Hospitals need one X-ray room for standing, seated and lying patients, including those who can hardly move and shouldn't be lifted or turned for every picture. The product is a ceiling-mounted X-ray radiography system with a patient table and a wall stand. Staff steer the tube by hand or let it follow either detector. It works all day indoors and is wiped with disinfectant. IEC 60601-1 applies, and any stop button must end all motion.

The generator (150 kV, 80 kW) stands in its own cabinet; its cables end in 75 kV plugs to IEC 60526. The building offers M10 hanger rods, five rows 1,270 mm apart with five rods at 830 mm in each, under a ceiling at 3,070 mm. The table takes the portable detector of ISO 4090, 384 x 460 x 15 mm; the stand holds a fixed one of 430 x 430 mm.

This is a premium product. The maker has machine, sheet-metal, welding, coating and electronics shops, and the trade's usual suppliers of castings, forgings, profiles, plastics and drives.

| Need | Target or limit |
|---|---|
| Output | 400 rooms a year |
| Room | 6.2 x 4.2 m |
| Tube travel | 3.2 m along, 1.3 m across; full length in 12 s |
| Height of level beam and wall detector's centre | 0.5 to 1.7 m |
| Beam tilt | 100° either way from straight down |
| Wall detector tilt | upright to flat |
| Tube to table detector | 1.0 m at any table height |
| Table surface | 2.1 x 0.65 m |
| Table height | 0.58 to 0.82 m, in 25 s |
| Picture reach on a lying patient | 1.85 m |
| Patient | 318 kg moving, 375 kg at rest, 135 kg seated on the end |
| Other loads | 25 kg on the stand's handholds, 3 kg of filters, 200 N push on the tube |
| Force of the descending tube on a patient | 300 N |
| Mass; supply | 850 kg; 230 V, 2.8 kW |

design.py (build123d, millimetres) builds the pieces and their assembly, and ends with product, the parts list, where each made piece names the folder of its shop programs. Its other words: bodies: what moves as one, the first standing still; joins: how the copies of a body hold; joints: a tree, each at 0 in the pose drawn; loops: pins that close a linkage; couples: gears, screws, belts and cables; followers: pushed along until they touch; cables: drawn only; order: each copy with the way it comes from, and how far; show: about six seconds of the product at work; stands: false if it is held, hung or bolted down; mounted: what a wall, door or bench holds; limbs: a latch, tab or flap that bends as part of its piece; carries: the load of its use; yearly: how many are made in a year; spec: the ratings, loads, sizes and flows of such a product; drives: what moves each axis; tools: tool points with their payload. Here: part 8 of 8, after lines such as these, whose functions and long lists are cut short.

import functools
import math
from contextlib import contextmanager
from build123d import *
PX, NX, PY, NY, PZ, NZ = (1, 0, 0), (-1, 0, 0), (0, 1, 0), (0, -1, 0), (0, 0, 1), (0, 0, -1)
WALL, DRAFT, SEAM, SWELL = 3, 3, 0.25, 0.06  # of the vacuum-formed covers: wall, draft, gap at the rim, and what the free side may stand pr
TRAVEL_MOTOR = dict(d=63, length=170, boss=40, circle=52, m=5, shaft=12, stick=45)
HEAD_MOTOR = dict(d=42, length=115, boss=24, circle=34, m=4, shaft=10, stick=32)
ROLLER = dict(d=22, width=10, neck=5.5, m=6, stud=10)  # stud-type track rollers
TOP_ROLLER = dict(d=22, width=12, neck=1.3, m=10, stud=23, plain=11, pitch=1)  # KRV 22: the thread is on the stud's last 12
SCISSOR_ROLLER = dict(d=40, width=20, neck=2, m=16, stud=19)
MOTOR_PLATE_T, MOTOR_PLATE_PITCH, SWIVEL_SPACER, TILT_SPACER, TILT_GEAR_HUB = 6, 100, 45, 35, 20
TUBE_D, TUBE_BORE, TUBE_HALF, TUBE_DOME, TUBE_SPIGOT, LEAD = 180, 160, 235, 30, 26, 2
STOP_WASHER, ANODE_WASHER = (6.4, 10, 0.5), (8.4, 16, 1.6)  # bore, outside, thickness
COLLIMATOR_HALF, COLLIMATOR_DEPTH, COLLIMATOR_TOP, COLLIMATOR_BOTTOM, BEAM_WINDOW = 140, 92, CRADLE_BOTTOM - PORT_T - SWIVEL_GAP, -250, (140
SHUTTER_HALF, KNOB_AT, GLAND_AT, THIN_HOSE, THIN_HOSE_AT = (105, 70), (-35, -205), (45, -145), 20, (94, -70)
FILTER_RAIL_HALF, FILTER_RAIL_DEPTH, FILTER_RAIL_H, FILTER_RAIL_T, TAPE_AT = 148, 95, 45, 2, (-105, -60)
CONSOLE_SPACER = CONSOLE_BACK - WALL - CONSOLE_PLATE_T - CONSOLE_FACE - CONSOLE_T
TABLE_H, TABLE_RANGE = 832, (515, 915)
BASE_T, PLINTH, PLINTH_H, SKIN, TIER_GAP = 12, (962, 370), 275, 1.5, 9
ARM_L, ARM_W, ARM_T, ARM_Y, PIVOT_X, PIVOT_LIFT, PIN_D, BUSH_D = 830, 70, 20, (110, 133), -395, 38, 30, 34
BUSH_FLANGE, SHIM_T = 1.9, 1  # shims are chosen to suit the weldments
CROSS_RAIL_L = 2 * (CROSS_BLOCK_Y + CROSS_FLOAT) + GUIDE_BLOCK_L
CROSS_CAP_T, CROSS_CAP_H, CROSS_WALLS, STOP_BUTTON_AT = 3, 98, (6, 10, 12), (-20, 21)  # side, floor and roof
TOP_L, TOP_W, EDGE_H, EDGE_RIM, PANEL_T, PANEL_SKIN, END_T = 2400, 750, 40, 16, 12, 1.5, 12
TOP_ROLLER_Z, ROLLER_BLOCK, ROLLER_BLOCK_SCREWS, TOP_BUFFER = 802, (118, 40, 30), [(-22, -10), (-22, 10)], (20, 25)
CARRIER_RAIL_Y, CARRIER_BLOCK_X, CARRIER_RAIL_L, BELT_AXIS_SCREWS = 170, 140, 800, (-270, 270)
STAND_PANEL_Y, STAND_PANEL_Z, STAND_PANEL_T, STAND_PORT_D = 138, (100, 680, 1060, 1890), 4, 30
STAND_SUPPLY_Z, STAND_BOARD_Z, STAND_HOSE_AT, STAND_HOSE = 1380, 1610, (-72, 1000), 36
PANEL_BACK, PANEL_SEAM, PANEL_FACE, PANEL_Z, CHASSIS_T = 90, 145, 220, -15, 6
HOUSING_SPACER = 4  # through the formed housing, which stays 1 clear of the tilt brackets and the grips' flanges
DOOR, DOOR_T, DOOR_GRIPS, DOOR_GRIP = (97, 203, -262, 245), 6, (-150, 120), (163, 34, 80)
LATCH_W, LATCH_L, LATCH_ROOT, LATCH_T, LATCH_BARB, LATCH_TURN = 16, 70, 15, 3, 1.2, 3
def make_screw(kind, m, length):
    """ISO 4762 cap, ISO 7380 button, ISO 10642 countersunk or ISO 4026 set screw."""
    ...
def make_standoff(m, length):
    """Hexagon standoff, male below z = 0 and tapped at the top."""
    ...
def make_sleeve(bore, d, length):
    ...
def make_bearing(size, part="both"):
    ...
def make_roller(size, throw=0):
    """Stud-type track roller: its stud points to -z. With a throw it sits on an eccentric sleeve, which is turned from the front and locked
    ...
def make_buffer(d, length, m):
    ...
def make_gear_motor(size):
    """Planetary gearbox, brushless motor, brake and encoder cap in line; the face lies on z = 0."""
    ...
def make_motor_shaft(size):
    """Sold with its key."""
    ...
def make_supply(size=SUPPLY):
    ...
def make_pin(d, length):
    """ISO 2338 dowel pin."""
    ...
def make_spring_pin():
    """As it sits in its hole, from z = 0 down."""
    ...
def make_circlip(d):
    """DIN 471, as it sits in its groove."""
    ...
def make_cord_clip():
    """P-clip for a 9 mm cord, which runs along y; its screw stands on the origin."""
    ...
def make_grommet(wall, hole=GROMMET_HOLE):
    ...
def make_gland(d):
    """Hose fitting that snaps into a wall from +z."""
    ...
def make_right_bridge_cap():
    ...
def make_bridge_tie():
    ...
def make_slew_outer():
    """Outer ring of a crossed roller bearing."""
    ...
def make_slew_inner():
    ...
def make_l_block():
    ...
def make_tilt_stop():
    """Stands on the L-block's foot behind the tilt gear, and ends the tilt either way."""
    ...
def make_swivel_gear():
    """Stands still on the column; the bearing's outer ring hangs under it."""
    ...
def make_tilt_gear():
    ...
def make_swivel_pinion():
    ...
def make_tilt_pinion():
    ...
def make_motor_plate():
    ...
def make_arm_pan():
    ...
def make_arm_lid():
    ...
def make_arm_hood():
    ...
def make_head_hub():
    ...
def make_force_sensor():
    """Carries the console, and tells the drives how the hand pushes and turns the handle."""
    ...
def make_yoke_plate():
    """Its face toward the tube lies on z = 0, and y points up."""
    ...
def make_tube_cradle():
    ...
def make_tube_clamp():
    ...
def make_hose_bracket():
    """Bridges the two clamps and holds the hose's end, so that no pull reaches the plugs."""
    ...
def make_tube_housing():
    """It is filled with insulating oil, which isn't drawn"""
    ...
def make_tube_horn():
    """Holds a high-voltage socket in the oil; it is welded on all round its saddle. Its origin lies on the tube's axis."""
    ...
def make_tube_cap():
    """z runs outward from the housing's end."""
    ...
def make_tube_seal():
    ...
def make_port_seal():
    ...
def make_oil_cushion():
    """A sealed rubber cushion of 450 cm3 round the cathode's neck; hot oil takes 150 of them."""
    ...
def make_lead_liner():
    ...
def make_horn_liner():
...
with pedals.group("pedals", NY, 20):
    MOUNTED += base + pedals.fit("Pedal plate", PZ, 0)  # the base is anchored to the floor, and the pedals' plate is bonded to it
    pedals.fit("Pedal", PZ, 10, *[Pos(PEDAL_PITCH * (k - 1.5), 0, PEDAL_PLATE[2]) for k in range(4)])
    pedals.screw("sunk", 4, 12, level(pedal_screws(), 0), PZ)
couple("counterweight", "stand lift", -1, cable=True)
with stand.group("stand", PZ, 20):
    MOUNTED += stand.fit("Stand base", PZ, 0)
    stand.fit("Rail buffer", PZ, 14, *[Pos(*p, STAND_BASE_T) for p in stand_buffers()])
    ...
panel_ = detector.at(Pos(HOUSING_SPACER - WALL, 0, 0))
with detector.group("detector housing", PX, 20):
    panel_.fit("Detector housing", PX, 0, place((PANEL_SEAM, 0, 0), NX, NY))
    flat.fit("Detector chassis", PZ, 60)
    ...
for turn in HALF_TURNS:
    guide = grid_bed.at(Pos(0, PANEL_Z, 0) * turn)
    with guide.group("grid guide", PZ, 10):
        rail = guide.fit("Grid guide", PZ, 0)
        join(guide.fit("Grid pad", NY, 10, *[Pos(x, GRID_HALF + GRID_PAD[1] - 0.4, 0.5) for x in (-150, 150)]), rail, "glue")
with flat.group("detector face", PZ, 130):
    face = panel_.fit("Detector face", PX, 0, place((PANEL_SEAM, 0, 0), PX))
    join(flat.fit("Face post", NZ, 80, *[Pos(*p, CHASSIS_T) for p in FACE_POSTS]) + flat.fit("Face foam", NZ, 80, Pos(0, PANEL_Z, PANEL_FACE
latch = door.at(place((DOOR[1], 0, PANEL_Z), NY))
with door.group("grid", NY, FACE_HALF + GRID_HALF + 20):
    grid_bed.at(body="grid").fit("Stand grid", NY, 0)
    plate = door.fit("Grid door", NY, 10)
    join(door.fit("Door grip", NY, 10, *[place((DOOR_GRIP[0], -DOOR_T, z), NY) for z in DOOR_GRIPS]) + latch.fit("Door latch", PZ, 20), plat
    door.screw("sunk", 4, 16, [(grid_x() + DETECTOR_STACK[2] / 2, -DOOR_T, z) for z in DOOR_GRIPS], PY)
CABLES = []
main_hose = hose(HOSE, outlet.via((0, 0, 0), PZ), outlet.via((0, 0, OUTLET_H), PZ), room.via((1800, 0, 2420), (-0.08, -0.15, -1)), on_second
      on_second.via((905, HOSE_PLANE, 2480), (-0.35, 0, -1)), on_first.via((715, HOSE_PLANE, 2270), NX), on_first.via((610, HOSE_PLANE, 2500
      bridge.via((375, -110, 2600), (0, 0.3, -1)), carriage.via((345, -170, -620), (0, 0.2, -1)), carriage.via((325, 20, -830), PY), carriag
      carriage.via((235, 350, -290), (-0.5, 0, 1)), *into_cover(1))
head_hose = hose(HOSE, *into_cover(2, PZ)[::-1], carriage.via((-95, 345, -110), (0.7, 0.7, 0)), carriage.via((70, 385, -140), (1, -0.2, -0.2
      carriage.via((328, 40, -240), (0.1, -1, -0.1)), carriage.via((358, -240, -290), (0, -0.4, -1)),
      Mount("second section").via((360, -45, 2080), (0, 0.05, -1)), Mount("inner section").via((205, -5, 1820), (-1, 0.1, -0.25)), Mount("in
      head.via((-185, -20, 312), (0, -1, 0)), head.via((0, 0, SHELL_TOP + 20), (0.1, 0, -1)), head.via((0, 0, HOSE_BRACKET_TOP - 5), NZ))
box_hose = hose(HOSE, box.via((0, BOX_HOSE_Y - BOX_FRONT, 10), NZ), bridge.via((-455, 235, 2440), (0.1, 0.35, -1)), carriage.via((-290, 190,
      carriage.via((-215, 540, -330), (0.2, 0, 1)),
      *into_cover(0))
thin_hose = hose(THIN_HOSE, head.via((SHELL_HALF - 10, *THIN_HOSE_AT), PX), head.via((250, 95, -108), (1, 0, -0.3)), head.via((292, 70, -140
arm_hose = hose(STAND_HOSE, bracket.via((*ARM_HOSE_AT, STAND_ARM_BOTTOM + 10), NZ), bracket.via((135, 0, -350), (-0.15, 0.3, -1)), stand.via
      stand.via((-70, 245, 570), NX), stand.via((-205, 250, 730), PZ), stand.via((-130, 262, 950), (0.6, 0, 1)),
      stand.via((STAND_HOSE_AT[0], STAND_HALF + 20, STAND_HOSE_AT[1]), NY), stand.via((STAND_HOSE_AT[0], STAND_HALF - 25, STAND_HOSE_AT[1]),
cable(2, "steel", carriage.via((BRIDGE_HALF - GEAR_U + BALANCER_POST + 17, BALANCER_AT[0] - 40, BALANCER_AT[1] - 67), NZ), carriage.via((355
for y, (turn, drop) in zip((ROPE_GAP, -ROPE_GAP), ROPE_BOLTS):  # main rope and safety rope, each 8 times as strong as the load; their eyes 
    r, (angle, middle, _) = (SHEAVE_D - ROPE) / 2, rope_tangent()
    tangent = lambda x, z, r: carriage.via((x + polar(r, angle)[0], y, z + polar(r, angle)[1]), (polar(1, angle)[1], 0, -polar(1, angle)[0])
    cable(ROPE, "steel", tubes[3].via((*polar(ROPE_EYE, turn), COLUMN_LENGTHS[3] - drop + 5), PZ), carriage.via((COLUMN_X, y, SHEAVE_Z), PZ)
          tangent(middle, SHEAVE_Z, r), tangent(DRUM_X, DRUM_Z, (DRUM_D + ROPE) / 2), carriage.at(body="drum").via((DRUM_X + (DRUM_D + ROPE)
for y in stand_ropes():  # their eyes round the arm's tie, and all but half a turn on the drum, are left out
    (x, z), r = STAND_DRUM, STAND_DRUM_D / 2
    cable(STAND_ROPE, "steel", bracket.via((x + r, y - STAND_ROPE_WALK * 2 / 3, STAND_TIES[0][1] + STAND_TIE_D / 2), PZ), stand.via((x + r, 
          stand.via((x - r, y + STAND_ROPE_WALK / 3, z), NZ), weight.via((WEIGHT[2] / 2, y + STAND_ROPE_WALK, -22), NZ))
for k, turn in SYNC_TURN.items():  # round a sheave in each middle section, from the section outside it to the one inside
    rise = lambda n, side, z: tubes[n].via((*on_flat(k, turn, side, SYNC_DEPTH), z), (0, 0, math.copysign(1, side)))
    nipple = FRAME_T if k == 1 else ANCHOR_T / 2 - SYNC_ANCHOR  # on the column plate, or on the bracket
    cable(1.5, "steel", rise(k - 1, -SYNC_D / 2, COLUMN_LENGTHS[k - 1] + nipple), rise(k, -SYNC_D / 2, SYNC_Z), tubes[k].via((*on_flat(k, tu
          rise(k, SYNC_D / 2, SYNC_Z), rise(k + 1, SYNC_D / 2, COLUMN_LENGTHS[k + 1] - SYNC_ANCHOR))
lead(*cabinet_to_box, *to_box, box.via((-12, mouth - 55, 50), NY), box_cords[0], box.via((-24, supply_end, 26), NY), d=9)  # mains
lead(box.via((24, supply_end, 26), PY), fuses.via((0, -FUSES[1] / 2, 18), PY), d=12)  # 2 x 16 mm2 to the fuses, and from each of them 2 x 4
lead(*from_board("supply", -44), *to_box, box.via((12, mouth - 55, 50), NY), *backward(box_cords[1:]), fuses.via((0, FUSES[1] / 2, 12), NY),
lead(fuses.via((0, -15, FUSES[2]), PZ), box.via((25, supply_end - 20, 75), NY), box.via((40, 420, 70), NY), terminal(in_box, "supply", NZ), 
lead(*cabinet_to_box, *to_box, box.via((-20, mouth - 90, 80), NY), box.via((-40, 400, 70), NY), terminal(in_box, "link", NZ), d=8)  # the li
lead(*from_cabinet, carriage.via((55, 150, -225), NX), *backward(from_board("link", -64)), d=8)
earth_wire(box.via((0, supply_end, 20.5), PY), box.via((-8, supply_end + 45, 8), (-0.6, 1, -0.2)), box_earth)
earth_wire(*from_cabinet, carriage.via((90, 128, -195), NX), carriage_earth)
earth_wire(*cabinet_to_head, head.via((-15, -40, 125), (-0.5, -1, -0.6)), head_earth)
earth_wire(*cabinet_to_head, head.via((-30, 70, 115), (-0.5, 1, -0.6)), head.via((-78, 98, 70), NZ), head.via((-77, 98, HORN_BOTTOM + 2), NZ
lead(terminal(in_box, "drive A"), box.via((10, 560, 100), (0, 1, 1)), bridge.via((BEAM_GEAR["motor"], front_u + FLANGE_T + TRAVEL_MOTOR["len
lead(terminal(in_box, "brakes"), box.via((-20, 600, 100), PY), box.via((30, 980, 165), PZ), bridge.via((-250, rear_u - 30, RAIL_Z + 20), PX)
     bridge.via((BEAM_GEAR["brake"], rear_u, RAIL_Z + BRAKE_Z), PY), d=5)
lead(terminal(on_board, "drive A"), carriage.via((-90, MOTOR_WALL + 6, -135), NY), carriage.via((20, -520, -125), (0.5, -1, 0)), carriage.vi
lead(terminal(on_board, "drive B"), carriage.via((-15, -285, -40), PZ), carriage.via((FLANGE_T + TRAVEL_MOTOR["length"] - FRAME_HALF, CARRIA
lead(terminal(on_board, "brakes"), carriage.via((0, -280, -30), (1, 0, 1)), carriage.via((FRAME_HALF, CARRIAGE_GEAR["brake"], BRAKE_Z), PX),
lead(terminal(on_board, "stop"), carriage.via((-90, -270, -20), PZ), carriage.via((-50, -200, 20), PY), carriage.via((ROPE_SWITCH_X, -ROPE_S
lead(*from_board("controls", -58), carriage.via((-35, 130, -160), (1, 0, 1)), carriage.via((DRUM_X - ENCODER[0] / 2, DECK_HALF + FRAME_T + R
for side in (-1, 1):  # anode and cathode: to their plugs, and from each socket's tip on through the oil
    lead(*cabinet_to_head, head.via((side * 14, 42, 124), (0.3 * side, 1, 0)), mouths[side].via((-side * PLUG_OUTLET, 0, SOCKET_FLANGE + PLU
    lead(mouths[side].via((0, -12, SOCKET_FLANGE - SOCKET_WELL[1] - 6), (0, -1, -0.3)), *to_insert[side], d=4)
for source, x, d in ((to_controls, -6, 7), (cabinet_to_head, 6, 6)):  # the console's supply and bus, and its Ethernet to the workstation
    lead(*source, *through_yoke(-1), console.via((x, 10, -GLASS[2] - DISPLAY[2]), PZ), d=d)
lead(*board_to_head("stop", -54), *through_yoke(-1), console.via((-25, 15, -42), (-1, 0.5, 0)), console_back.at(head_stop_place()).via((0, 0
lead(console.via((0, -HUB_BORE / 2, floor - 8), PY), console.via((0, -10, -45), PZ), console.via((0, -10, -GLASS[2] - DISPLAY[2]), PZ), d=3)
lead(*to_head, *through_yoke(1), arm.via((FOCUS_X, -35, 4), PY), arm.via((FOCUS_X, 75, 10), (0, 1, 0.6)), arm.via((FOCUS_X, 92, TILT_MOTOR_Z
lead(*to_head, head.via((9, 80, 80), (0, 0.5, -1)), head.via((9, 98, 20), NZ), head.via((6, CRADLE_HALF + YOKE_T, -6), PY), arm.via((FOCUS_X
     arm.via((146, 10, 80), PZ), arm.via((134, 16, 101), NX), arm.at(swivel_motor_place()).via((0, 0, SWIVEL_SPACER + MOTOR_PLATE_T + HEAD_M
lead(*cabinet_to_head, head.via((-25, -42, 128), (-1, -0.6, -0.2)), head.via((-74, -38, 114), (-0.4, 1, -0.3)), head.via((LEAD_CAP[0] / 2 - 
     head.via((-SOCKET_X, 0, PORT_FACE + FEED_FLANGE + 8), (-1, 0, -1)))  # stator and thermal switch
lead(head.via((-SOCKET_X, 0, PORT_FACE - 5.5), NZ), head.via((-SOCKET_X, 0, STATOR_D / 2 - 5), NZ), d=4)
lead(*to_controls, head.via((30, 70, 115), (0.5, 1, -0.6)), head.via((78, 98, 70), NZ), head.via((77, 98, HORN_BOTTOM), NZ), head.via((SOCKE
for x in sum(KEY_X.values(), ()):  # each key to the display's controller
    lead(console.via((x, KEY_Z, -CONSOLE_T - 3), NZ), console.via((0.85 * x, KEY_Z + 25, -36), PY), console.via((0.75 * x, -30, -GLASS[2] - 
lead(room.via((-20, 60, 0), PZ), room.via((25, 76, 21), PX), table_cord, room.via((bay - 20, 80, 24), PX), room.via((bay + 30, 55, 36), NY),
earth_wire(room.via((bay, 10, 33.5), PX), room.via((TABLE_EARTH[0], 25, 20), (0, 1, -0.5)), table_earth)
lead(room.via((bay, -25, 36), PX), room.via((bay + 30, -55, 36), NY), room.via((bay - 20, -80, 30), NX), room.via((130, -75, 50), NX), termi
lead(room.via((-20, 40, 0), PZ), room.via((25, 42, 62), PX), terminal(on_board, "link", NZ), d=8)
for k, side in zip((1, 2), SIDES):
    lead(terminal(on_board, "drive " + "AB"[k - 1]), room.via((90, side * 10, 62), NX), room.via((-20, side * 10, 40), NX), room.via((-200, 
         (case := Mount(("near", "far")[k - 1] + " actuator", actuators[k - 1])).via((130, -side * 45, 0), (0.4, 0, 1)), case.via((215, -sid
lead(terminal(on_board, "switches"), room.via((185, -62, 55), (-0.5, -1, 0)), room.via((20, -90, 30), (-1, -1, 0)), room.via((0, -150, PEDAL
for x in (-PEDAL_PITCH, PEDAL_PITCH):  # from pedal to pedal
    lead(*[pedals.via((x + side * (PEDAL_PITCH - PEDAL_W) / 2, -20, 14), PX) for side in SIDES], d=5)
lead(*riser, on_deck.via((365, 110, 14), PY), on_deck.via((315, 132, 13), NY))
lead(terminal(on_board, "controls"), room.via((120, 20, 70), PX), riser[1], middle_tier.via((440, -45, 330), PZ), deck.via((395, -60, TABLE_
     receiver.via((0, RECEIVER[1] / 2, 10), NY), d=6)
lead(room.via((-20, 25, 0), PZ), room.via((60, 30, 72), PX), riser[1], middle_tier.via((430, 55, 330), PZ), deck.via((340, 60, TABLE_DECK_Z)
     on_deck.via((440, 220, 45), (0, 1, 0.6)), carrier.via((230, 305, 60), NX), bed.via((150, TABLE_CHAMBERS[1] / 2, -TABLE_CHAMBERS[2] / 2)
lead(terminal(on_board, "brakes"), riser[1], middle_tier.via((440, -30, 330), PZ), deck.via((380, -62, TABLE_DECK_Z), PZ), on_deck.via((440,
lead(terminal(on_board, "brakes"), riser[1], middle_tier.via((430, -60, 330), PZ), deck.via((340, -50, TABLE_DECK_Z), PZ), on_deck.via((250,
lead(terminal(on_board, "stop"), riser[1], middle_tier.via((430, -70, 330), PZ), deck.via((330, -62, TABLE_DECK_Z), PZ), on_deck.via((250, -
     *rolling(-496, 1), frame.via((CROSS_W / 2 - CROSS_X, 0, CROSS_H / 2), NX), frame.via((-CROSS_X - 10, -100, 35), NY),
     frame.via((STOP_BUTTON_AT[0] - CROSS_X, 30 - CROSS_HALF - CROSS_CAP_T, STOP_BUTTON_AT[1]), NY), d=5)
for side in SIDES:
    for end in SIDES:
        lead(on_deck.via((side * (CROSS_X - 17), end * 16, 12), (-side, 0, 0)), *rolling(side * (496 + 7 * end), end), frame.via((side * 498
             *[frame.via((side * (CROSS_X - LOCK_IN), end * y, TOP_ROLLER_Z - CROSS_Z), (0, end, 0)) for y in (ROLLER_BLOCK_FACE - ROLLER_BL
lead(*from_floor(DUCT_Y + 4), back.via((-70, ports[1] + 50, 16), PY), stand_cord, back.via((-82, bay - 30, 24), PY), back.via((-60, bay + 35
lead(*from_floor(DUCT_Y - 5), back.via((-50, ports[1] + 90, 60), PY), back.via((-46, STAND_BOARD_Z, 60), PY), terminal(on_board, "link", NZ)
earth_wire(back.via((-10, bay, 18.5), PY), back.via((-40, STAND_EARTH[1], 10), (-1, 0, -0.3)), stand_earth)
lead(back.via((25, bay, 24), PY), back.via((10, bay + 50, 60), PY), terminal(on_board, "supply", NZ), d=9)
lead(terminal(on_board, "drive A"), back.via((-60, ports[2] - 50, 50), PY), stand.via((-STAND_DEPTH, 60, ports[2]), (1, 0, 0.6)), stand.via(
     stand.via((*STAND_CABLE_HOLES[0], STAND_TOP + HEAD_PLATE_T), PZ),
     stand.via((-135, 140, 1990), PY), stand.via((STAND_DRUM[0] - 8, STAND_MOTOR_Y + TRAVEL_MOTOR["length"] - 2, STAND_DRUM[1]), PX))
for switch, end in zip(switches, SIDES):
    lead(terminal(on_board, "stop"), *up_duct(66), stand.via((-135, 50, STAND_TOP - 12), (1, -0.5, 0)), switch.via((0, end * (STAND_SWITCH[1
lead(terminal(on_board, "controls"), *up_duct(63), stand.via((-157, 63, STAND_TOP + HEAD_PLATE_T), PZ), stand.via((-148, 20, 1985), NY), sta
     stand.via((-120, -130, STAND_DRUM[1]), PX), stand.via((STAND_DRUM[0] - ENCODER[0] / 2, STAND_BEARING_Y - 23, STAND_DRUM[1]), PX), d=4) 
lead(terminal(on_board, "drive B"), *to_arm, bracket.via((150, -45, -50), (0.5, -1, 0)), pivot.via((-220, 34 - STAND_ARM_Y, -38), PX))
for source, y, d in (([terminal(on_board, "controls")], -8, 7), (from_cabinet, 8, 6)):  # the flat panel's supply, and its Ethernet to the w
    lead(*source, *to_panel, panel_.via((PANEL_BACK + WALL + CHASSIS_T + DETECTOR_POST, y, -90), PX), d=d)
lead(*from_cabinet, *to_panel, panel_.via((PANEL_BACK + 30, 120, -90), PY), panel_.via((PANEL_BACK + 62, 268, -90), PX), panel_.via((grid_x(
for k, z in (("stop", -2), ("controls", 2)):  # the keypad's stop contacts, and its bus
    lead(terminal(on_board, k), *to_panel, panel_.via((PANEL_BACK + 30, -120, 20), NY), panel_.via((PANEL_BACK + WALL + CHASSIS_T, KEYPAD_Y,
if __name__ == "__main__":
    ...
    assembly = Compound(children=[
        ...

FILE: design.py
        *copies("Right bridge cap", make_right_bridge_cap()),  # Right bridge cap
        *copies("Bridge tie", make_bridge_tie()),  # Bridge tie
        *copies("L-block", make_l_block()),  # L-block
        *copies("Slew outer ring", make_slew_outer()),  # Slew outer ring
        *copies("Slew inner ring", make_slew_inner()),  # Slew inner ring
        *copies("Swivel gear", make_swivel_gear()),  # Swivel gear
        *copies("Tilt gear", make_tilt_gear()),  # Tilt gear
        *copies("Tilt stop", make_tilt_stop()),  # Tilt stop
        *copies("Short motor spacer", make_sleeve(6.6, 12, TILT_SPACER)),  # Short motor spacer
        *copies("Motor plate", make_motor_plate()),  # Motor plate
        *copies("Head motor", make_gear_motor(HEAD_MOTOR)),  # Head motor
        *copies("Head motor shaft", make_motor_shaft(HEAD_MOTOR)),  # Head motor shaft
        *copies("Tilt pinion", make_tilt_pinion()),  # Tilt pinion
        *copies("Long motor spacer", make_sleeve(6.6, 12, SWIVEL_SPACER)),  # Long motor spacer
        *copies("Swivel pinion", make_swivel_pinion()),  # Swivel pinion
        *copies("Arm lid", make_arm_lid()),  # Arm lid
        *copies("Arm hood", make_arm_hood()),  # Arm hood
        *copies("Arm pan", make_arm_pan()),  # Arm pan
        *copies("Head hub", make_head_hub()),  # Head hub
        *copies("Yoke plate", make_yoke_plate()),  # Yoke plate
        *copies("Port plate", make_port_plate()),  # Port plate
        *copies("Tube cradle", make_tube_cradle()),  # Tube cradle
        *copies("Friction ring", make_sleeve(86, 106, 1.5)),  # Friction ring
        *copies("Collimator bush", make_collimator_bush()),  # Collimator bush
        *copies("Collimator flange", make_collimator_flange()),  # Collimator flange
        *copies("Shutter unit", make_shutter_unit()),  # Shutter unit
        *copies("Collimator lid", make_collimator_lid()),  # Collimator lid
        *copies("Stop washer", make_sleeve(*STOP_WASHER)),  # Stop washer
        *copies("Port shield", make_port_shield()),  # Port shield
        *copies("Plunger case", make_plunger_case()),  # Plunger case
        *copies("Plunger ball", make_plunger_ball()),  # Plunger ball
        *copies("Tube housing", make_tube_housing()),  # Tube housing
        *copies("Tube horn", make_tube_horn()),  # Tube horn
        *copies("Lead liner", make_lead_liner()),  # Lead liner
        *copies("Horn liner", make_horn_liner()),  # Horn liner
        *copies("Insert envelope", make_insert_glass()),  # Insert envelope
        *copies("Insert anode", make_insert_anode()),  # Insert anode
        *copies("Insert cathode", make_insert_cathode()),  # Insert cathode
        *copies("Tube stator", make_tube_stator()),  # Tube stator
        *copies("Stator support", make_stator_support()),  # Stator support
        *copies("Neck support", make_neck_support()),  # Neck support
        *copies("Anode cup", make_anode_cup()),  # Anode cup
        *copies("Anode washer", make_sleeve(*ANODE_WASHER)),  # Anode washer
        *copies("Anode support", make_anode_support()),  # Anode support
        *copies("Oil cushion", make_oil_cushion()),  # Oil cushion
        *copies("Tube cap", make_tube_cap()),  # Tube cap
        *copies("Lead disc", make_sleeve(0, 155, LEAD)),  # Lead disc
        *copies("End barrier", make_end_barrier()),  # End barrier
        *copies("Tube seal", make_tube_seal()),  # Tube seal
        *copies("Port seal", make_port_seal()),  # Port seal
        *copies("Stator feed-through", make_feed_through()),  # Stator feed-through
        *copies("Beam window", make_beam_window()),  # Beam window
        *copies("Lead cap", make_lead_cap()),  # Lead cap
        *copies("HV socket", make_hv_socket()),  # HV socket
        *copies("Socket seal", make_socket_seal()),  # Socket seal
        *copies("Tube clamp", make_tube_clamp()),  # Tube clamp
        *copies("HV plug", make_hv_plug()),  # HV plug
        *copies("Hose bracket", make_hose_bracket()),  # Hose bracket
        *copies("Console back", make_console_back()),  # Console back
        *copies("Console plate", make_console_plate()),  # Console plate
        *copies("Head stop button", make_stop_button(WALL + 2 * SEAM)),  # Head stop button
        *copies("Force sensor", make_force_sensor()),  # Force sensor
        *copies("Console spacer", make_sleeve(4.5, 10, CONSOLE_SPACER)),  # Console spacer
        *copies("Console frame", make_console_frame()),  # Console frame
        *copies("Glass tape", make_glass_tape()),  # Glass tape
        *copies("Cover glass", make_cover_glass()),  # Cover glass
        *copies("Display", make_display()),  # Display
        *copies("Blue key", make_key()),  # Blue key
        *copies("Green key", make_key()),  # Green key
        *copies("White key", make_key()),  # White key
        *copies("Yellow key", make_key()),  # Yellow key
        *copies("Tube cover", make_tube_cover()),  # Tube cover
        *copies("Collimator cover", make_collimator_cover()),  # Collimator cover
        *copies("Thin hose gland", make_gland(THIN_HOSE)),  # Thin hose gland
        *copies("Filter rail", make_filter_rail()),  # Filter rail
        *copies("Dose meter", make_dose_meter()),  # Dose meter
        *copies("Shutter knob", make_shutter_knob()),  # Shutter knob
        *copies("Table base", make_table_base()),  # Table base
        *copies("Pivot lug", make_pivot_lug()),  # Pivot lug
        *copies("Roller track", make_roller_track()),  # Roller track
        *copies("Base post", make_base_post()),  # Base post
        *copies("Supply plate", make_supply_plate()),  # Supply plate
        *copies("Power supply", make_supply()),  # Power supply
        *copies("Cord clip", make_cord_clip()),  # Cord clip
        *copies("Outer arm tie", make_outer_arm_tie()),  # Outer arm tie
        *copies("Outer arm", make_outer_arm()),  # Outer arm
        *copies("Arm bush", make_arm_bush()),  # Arm bush
        *copies("Inner arm tie", make_inner_arm_tie()),  # Inner arm tie
        *copies("Inner arm", make_inner_arm()),  # Inner arm
        *copies("Shim ring", make_sleeve(PIN_D + 0.1, 42, SHIM_T)),  # Shim ring
        *copies("Centre pin", make_centre_pin()),  # Centre pin
        *copies("Circlip 30", make_circlip(PIN_D)),  # Circlip 30
        *copies("Actuator case", make_actuator_case()),  # Actuator case
        *copies("Actuator rod", make_actuator_rod()),  # Actuator rod
        *copies("Middle spacer", make_middle_spacer()),  # Middle spacer
        *copies("Side spacer", make_side_spacer()),  # Side spacer
        *copies("Pivot pin", make_pivot_pin()),  # Pivot pin
        *copies("Push pin", make_push_pin()),  # Push pin
        *copies("Scissor roller", make_roller(SCISSOR_ROLLER)),  # Scissor roller
        *copies("Table deck", make_table_deck()),  # Table deck
        *copies("Deck post", make_deck_post()),  # Deck post
        *copies("Deck rib", make_deck_rib()),  # Deck rib
        *copies("Carrier rail", make_guide_rail(CARRIER_RAIL_L)),  # Carrier rail
        *copies("Guide carriage", make_guide_carriage()),  # Guide carriage
        *copies("Belt axis", make_belt_axis()),  # Belt axis
        *copies("Belt slider", make_belt_slider()),  # Belt slider
        *copies("Detector carrier", make_detector_carrier()),  # Detector carrier
        *copies("Detector tray", make_detector_tray()),  # Detector tray
        *copies("Slide channel", make_slide_channel()),  # Slide channel
        *copies("Slide runner", make_slide_runner()),  # Slide runner
        *copies("Tray handle", make_tray_handle()),  # Tray handle
        *copies("Glide pad", make_glide_pad()),  # Glide pad
        *copies("Cassette", make_cassette()),  # Cassette
        *copies("Grid bar", make_grid_bar()),  # Grid bar
        *copies("Grid pad", make_grid_pad()),  # Grid pad
        *copies("Table chambers", make_table_chambers()),  # Table chambers
        *copies("Table grid", make_table_grid()),  # Table grid
        *copies("Radio receiver", make_receiver()),  # Radio receiver
        *copies("Cross beam", make_cross_beam()),  # Cross beam
        *copies("Thick grommet", make_grommet(CROSS_WALLS[0])),  # Thick grommet
        *copies("Cross rail", make_guide_rail(CROSS_RAIL_L)),  # Cross rail
        *copies("Rail clamp unit", make_rail_clamp_unit()),  # Rail clamp unit
        *copies("Cross stop", make_cross_stop()),  # Cross stop
        *copies("Button cap", make_button_cap()),  # Button cap
        *copies("Stop button", make_stop_button()),  # Stop button
        *copies("Roller block", make_roller_block()),  # Roller block
        *copies("Top roller", make_roller(TOP_ROLLER)),  # Top roller
        *copies("Top lock", make_top_lock()),  # Top lock
        *copies("Beam cap", make_beam_cap()),  # Beam cap
        *copies("Cross tie", make_cross_tie()),  # Cross tie
        *copies("Top core", make_top_core()),  # Top core
        *copies("Bottom skin", make_bottom_skin()),  # Bottom skin
        *copies("Edge rail", make_edge_rail()),  # Edge rail
        *copies("Lock strip", make_lock_strip()),  # Lock strip
        *copies("Track strip", make_track_strip()),  # Track strip
        *copies("Top skin", make_top_skin()),  # Top skin
        *copies("Hand switch", make_hand_switch()),  # Hand switch
        *copies("End strip", make_end_strip()),  # End strip
        *copies("Top buffer", make_buffer(*TOP_BUFFER, 6)),  # Top buffer
        *copies("Plinth half", make_plinth_half()),  # Plinth half
        *copies("Thin grommet", make_grommet(SKIN)),  # Thin grommet
        *copies("Middle tier half", make_middle_tier_half()),  # Middle tier half
        *copies("Tier splice", make_tier_splice()),  # Tier splice
        *copies("Tier hanger", make_tier_hanger()),  # Tier hanger
        *copies("Upper tier half", make_upper_tier_half()),  # Upper tier half
        *copies("Rear apron", make_rear_apron()),  # Rear apron
        *copies("Table apron", make_table_apron()),  # Table apron
        *copies("Pedal plate", make_pedal_plate()),  # Pedal plate
        *copies("Pedal", make_pedal()),  # Pedal
        *copies("Stand base", make_stand_base()),  # Stand base
        *copies("Near stand side", make_near_stand_side()),  # Near stand side
        *copies("Far stand side", make_far_stand_side()),  # Far stand side
        *copies("Stand strip", make_stand_strip()),  # Stand strip
        *copies("Outer weight", make_outer_weight()),  # Outer weight
        *copies("Inner weight", make_inner_weight()),  # Inner weight
        *copies("Weight shoe", make_weight_shoe()),  # Weight shoe
        *copies("Near arm plate", make_near_arm_plate()),  # Near arm plate
        *copies("Stand tie", make_stand_tie()),  # Stand tie
        *copies("Side block", make_side_block()),  # Side block
        *copies("Side roller", make_roller(ROLLER)),  # Side roller
        *copies("Worm gear motor", make_worm_case()),  # Worm gear motor
        *copies("Worm wheel", make_worm_wheel()),  # Worm wheel
        *copies("Far arm plate", make_far_arm_plate()),  # Far arm plate
        *copies("Bearing 6805 outer ring", make_bearing("6805", "outer")),  # Bearing 6805 outer ring
        *copies("Bearing 6805 inner ring", make_bearing("6805", "inner")),  # Bearing 6805 inner ring
        *copies("Tilt shaft", make_tilt_shaft()),  # Tilt shaft
        *copies("Spring pin", make_spring_pin()),  # Spring pin
        *copies("Tilt spacer", make_sleeve(25.1, 29, 1.95)),  # Tilt spacer
        *copies("Tilt bracket", make_tilt_bracket()),  # Tilt bracket
        *copies("Top arm lid", make_top_arm_lid()),  # Top arm lid
        *copies("Bottom arm lid", make_bottom_arm_lid()),  # Bottom arm lid
        *copies("Stand hose gland", make_gland(STAND_HOSE)),  # Stand hose gland
        *copies("Stand head plate", make_stand_head_plate()),  # Stand head plate
        *copies("Motor upright", make_motor_upright()),  # Motor upright
        *copies("Stand lift motor", make_gear_motor(TRAVEL_MOTOR)),  # Stand lift motor
        *copies("Stand lift motor shaft", make_motor_shaft(TRAVEL_MOTOR)),  # Stand lift motor shaft
        *copies("Stand drum", make_stand_drum()),  # Stand drum
        *copies("Slip hub", make_slip_hub()),  # Slip hub
        *copies("Stand rope switch", make_stand_rope_switch()),  # Stand rope switch
        *copies("Bearing upright", make_bearing_upright()),  # Bearing upright
        *copies("Stand cap", make_stand_cap()),  # Stand cap
        *copies("Stand panel", make_stand_panel()),  # Stand panel
        *copies("Stand duct", make_stand_duct()),  # Stand duct
        *copies("Port grommet", make_grommet(STAND_PANEL_T, STAND_PORT_D)),  # Port grommet
        *copies("Pack block", make_pack_block()),  # Pack block
        *copies("Stand pack", make_stand_pack()),  # Stand pack
        *copies("Foot side", make_foot_side()),  # Foot side
        *copies("Foot back", make_foot_back()),  # Foot back
        *copies("Foot lid", make_foot_lid()),  # Foot lid
        *copies("Detector housing", make_detector_housing()),  # Detector housing
        *copies("Detector chassis", make_detector_chassis()),  # Detector chassis
        *copies("Housing spacer", make_sleeve(8.4, 21, HOUSING_SPACER)),  # Housing spacer
        *copies("Grip flange", make_grip_flange()),  # Grip flange
        *copies("Near grip", make_near_grip()),  # Near grip
        *copies("Far grip", make_far_grip()),  # Far grip
        *copies("Keypad", make_keypad()),  # Keypad
        *copies("Flat panel", make_detector_layer(0)),  # Flat panel
        *copies("Exposure chambers", make_detector_layer(1)),  # Exposure chambers
        *copies("Grid guide", make_grid_guide()),  # Grid guide
        *copies("Detector face", make_detector_face()),  # Detector face
        *copies("Face post", make_face_post()),  # Face post
        *copies("Face foam", make_face_foam()),  # Face foam
        *copies("Stand grid", make_stand_grid()),  # Stand grid
        *copies("Grid door", make_grid_door()),  # Grid door
        *copies("Door grip", make_door_grip()),  # Door grip
        *copies("Door latch", make_door_latch()),  # Door latch
        *copies("Button screw M6x12", make_screw("button", 6, 12)),  # Button screw M6x12
        *copies("Cap screw M8x25", make_screw("cap", 8, 25)),  # Cap screw M8x25
        *copies("Button screw M4x12", make_screw("button", 4, 12)),  # Button screw M4x12
        *copies("Button screw M4x10", make_screw("button", 4, 10)),  # Button screw M4x10
        *copies("Cap screw M3x6", make_screw("cap", 3, 6)),  # Cap screw M3x6
        *copies("Button screw M4x6", make_screw("button", 4, 6)),  # Button screw M4x6
        *copies("Cap screw M4x6", make_screw("cap", 4, 6)),  # Cap screw M4x6
        *copies("Button screw M4x8", make_screw("button", 4, 8)),  # Button screw M4x8
        *copies("Cap screw M6x25", make_screw("cap", 6, 25)),  # Cap screw M6x25
        *copies("Cap screw M5x20", make_screw("cap", 5, 20)),  # Cap screw M5x20
        *copies("Countersunk screw M5x16", make_screw("sunk", 5, 16)),  # Countersunk screw M5x16
        *copies("Set screw M6x8", make_screw("set", 6, 8)),  # Set screw M6x8
        *copies("Cap screw M6x16", make_screw("cap", 6, 16)),  # Cap screw M6x16
        *copies("Cap screw M4x16", make_screw("cap", 4, 16)),  # Cap screw M4x16
        *copies("Button screw M8x25", make_screw("button", 8, 25)),  # Button screw M8x25
        *copies("Cap screw M4x40", make_screw("cap", 4, 40)),  # Cap screw M4x40
        *copies("Cap screw M8x20", make_screw("cap", 8, 20)),  # Cap screw M8x20
        *copies("Cap screw M6x60", make_screw("cap", 6, 60)),  # Cap screw M6x60
        *copies("Standoff M4x80", make_standoff(4, 80)),  # Standoff M4x80
        *copies("Countersunk screw M10x75", make_screw("sunk", 10, 75)),  # Countersunk screw M10x75
        *copies("Countersunk screw M6x20", make_screw("sunk", 6, 20)),  # Countersunk screw M6x20
        *copies("Countersunk screw M4x12", make_screw("sunk", 4, 12)),  # Countersunk screw M4x12
        *copies("Countersunk screw M5x25", make_screw("sunk", 5, 25)),  # Countersunk screw M5x25
        *copies("Dowel pin 8x50", make_pin(8, 50)),  # Dowel pin 8x50
        *copies("Set screw M4x10", make_screw("set", 4, 10)),  # Set screw M4x10
        *copies("Cap screw M4x25", make_screw("cap", 4, 25)),  # Cap screw M4x25
        *copies("Standoff M4x35", make_standoff(4, 35)),  # Standoff M4x35
        *copies("Standoff M3x10", make_standoff(3, 10)),  # Standoff M3x10
        *copies("Cap screw M8x190", make_screw("cap", 8, 190)),  # Cap screw M8x190
        *copies("Set screw M8x16", make_screw("set", 8, 16)),  # Set screw M8x16
        *copies("Cap screw M4x8", make_screw("cap", 4, 8)),  # Cap screw M4x8
        *copies("Set screw M8x12", make_screw("set", 8, 12)),  # Set screw M8x12
        *copies("Countersunk screw M6x25", make_screw("sunk", 6, 25)),  # Countersunk screw M6x25
        *copies("Button screw M4x25", make_screw("button", 4, 25)),  # Button screw M4x25
        *copies("Cap screw M8x140", make_screw("cap", 8, 140)),  # Cap screw M8x140
        *copies("Cap screw M5x50", make_screw("cap", 5, 50)),  # Cap screw M5x50
        *copies("Cap screw M6x40", make_screw("cap", 6, 40)),  # Cap screw M6x40
        *copies("Cap screw M5x25", make_screw("cap", 5, 25)),  # Cap screw M5x25
        *copies("Countersunk screw M5x30", make_screw("sunk", 5, 30)),  # Countersunk screw M5x30
        *copies("Countersunk screw M5x40", make_screw("sunk", 5, 40)),  # Countersunk screw M5x40
        *copies("Countersunk screw M4x16", make_screw("sunk", 4, 16)),  # Countersunk screw M4x16
        *copies("Set screw M4x6", make_screw("set", 4, 6)),  # Set screw M4x6
        *copies("Cap screw M6x50", make_screw("cap", 6, 50)),  # Cap screw M6x50
        *copies("Standoff M4x30", make_standoff(4, 30)),  # Standoff M4x30
        *copies("Standoff M4x10", make_standoff(4, 10)),  # Standoff M4x10
        *copies("Countersunk screw M5x45", make_screw("sunk", 5, 45)),  # Countersunk screw M5x45

        *copies("Cap screw M6x6", make_screw("cap", 6, 6)),  # Cap screw M6x6
        *copies("Countersunk screw M4x20", make_screw("sunk", 4, 20)),  # Countersunk screw M4x20
        *copies("Cap screw M6x35", make_screw("cap", 6, 35)),  # Cap screw M6x35
        *copies("Button screw M4x20", make_screw("button", 4, 20)),  # Button screw M4x20
        *copies("Button screw M5x12", make_screw("button", 5, 12)),  # Button screw M5x12
        *copies("Cap screw M5x16", make_screw("cap", 5, 16)),  # Cap screw M5x16
        *copies("Countersunk screw M5x20", make_screw("sunk", 5, 20)),  # Countersunk screw M5x20
        *copies("Cap screw M4x60", make_screw("cap", 4, 60)),  # Cap screw M4x60
        *copies("Standoff M4x85", make_standoff(4, 85)),  # Standoff M4x85
        *copies("Button screw M4x16", make_screw("button", 4, 16)),  # Button screw M4x16
        *copies("Countersunk screw M4x8", make_screw("sunk", 4, 8)),  # Countersunk screw M4x8
        *copies("Cap screw M4x10", make_screw("cap", 4, 10)),  # Cap screw M4x10
        *copies("Set screw M6x20", make_screw("set", 6, 20)),  # Set screw M6x20
        *copies("Set screw M6x16", make_screw("set", 6, 16)),  # Set screw M6x16
        *copies("Countersunk screw M6x30", make_screw("sunk", 6, 30)),  # Countersunk screw M6x30
        *copies("Countersunk screw M8x45", make_screw("sunk", 8, 45)),  # Countersunk screw M8x45
        *copies("Countersunk screw M6x16", make_screw("sunk", 6, 16)),  # Countersunk screw M6x16
        *copies("Countersunk screw M4x25", make_screw("sunk", 4, 25)),  # Countersunk screw M4x25
        *copies("Cap screw M8x80", make_screw("cap", 8, 80)),  # Cap screw M8x80
        *copies("Standoff M4x100", make_standoff(4, 100)),  # Standoff M4x100
        *copies("Button screw M5x10", make_screw("button", 5, 10)),  # Button screw M5x10
        *copies("Button screw M5x16", make_screw("button", 5, 16)),  # Button screw M5x16
        *copies("Cap screw M4x20", make_screw("cap", 4, 20)),  # Cap screw M4x20
        *copies("Standoff M4x40", make_standoff(4, 40)),  # Standoff M4x40
        *copies("Countersunk screw M4x60", make_screw("sunk", 4, 60)),  # Countersunk screw M4x60
    ])

product = {
    "name": "Ceiling-suspended digital X-ray room", "yearly": 400,
    "pieces": {name: PIECES[name] for name in PLACES},
    "bodies": BODIES, "joins": JOINS, "joints": JOINTS, "couples": COUPLES, "loops": LOOPS, "drives": DRIVES, "order": STEPS[0],
    "tools": [{"on": "Filter rail-1", "at": head.point(0, 0, COLLIMATOR_BOTTOM - FILTER_RAIL_H), "payload_kg": 3}, {"on": "Top skin-1", "at": [0, 0, TABLE_H], "payload_kg": 318},
              {"on": "Detector face-1", "at": panel_.point(PANEL_FACE, 0, PANEL_Z), "payload_kg": 25}],
    "followers": [{"joint": "detent", "between": ["Plunger ball-1", "Collimator lid-1"], "toward": -1}],
    "limbs": [{"name": "latch", "of": "Door latch-1", "box": [[-LATCH_W, LATCH_ROOT + 1 - LATCH_L / 2, -15], [5, LATCH_L / 2, 15]], "at": latch.point(-5, LATCH_ROOT + 1 - LATCH_L / 2, DOOR_T / 2),
               "axis": latch.way(PZ), "range": [0, LATCH_TURN]}],
    # Rails. The generator's cabinet gives up to 150 kV and the stator's 230 V through the main hose, and 230 V to each machine's supply.
    #   The crane's gives 24 V 67 A to two axis boards (29 A rated, 52 A peak), each lead through a 25 A fuse beside the supply; the table's and the stand's give 24 V 25 A to one board each.
    # Each board fuses that rail (J1, 25 A). Two relays in series feed the drives (J2, J3, J6) and the brakes (J4); the board tests both contacts before it closes them.
    #   Controls and detectors hang on a rail of their own (J7, 5 A), which a stop leaves on. Every motor and actuator has its driver and sensor in its own case; one lead brings it 24 V and CAN.
    # Link. A lead from each board (J8) goes to the cabinet with its CAN bus, both channels of its stop contacts (J5) and the two lines that feed its relays' coils.
    #   The cabinet's safety relay runs both channels through all stop contacts of the room, so any one of them cuts every drive, closes every brake and ends the exposure.
    # Bridge box: bridge motor (J2, 6 A, 12 peak) and bridge brake (J4).
    # Carriage: lift motor (J2, 9 A, 14 peak), carriage motor (J3, 6 A, 12 peak), carriage brake (J4), rope switch (J5) and drum encoder (J7). By the head's hose: both head motors (J6, 2 A each, 4 peak),
    #   console, force sensor, collimator and dose meter (J7), the red stop button (J5), and from the cabinet both high-voltage cables, the stator's, and the console's Ethernet.
    # Table: actuators (J2 and J3, 10 A each, in step over CAN) and pedals (J9). By the riser: belt axis (J6, 1.5 A), two rail clamps and four top locks (J4), stop button (J5),
    #   the hand switch's receiver (J7), and the exposure chambers' lead to the generator. The cassette is wireless.
    # Stand: lift motor (J2, 6 A), both rope switches (J5) and drum encoder (J7). By the arm's hose: tilt motor (J3, 3 A), flat panel and keypad (J7), the keypad's stop button (J5), the panel's Ethernet and the chambers' lead to the generator.
    # Box, carriage, tube frame, tube housing, table and stand each have an earth wire under a screw of its own. Leads that share a hose are all drawn on its centre line
    "cables": CABLES,
    "carries": [{"on": ["Top skin-1"], "newtons": 3680}],  # 375 kg at rest with the top centred; 318 kg while it moves
    "spec": {"grams": 750000, "volts": 230, "watts": 2800,
             "loads": [{"on": "Top skin-1", "newtons": 1325, "way": NZ, "at": [TOP_L / 2 - 100, 0, TABLE_H]}]},  # 135 kg sitting on the end
    "stands": False, "mounted": MOUNTED,
    "show": [{"move": {"table lift": -250, "lift": -150}, "seconds": 1.2},
             {"move": {"top lengthwise": 450, "top crosswise": 100, "table detector": -200, "bridge": -200, "collimator": 45}, "seconds": 1},
             {"move": {"bridge": -900, "first trolley": -250, "carriage": -1150, "collimator": 0, "stand lift": 250, "lift": -90, "tilt": 90}, "seconds": 2},
             {"move": {"bridge": -2430, "first trolley": -1450, "second trolley": -950, "lift": 400, "tilt": 0, "swivel": 90, "stand lift": -550, "stand tilt": 90, "carriage": -1250}, "seconds": 2},
             {"move": {"bridge": 0, "first trolley": 0, "second trolley": 0, "carriage": 0, "swivel": 0, "lift": 200, "table lift": 0, "top lengthwise": 0, "top crosswise": 0, "table detector": 0}, "seconds": 2},
             {"move": {"lift": 0, "stand lift": 0, "stand tilt": 0}, "seconds": 1}],
}
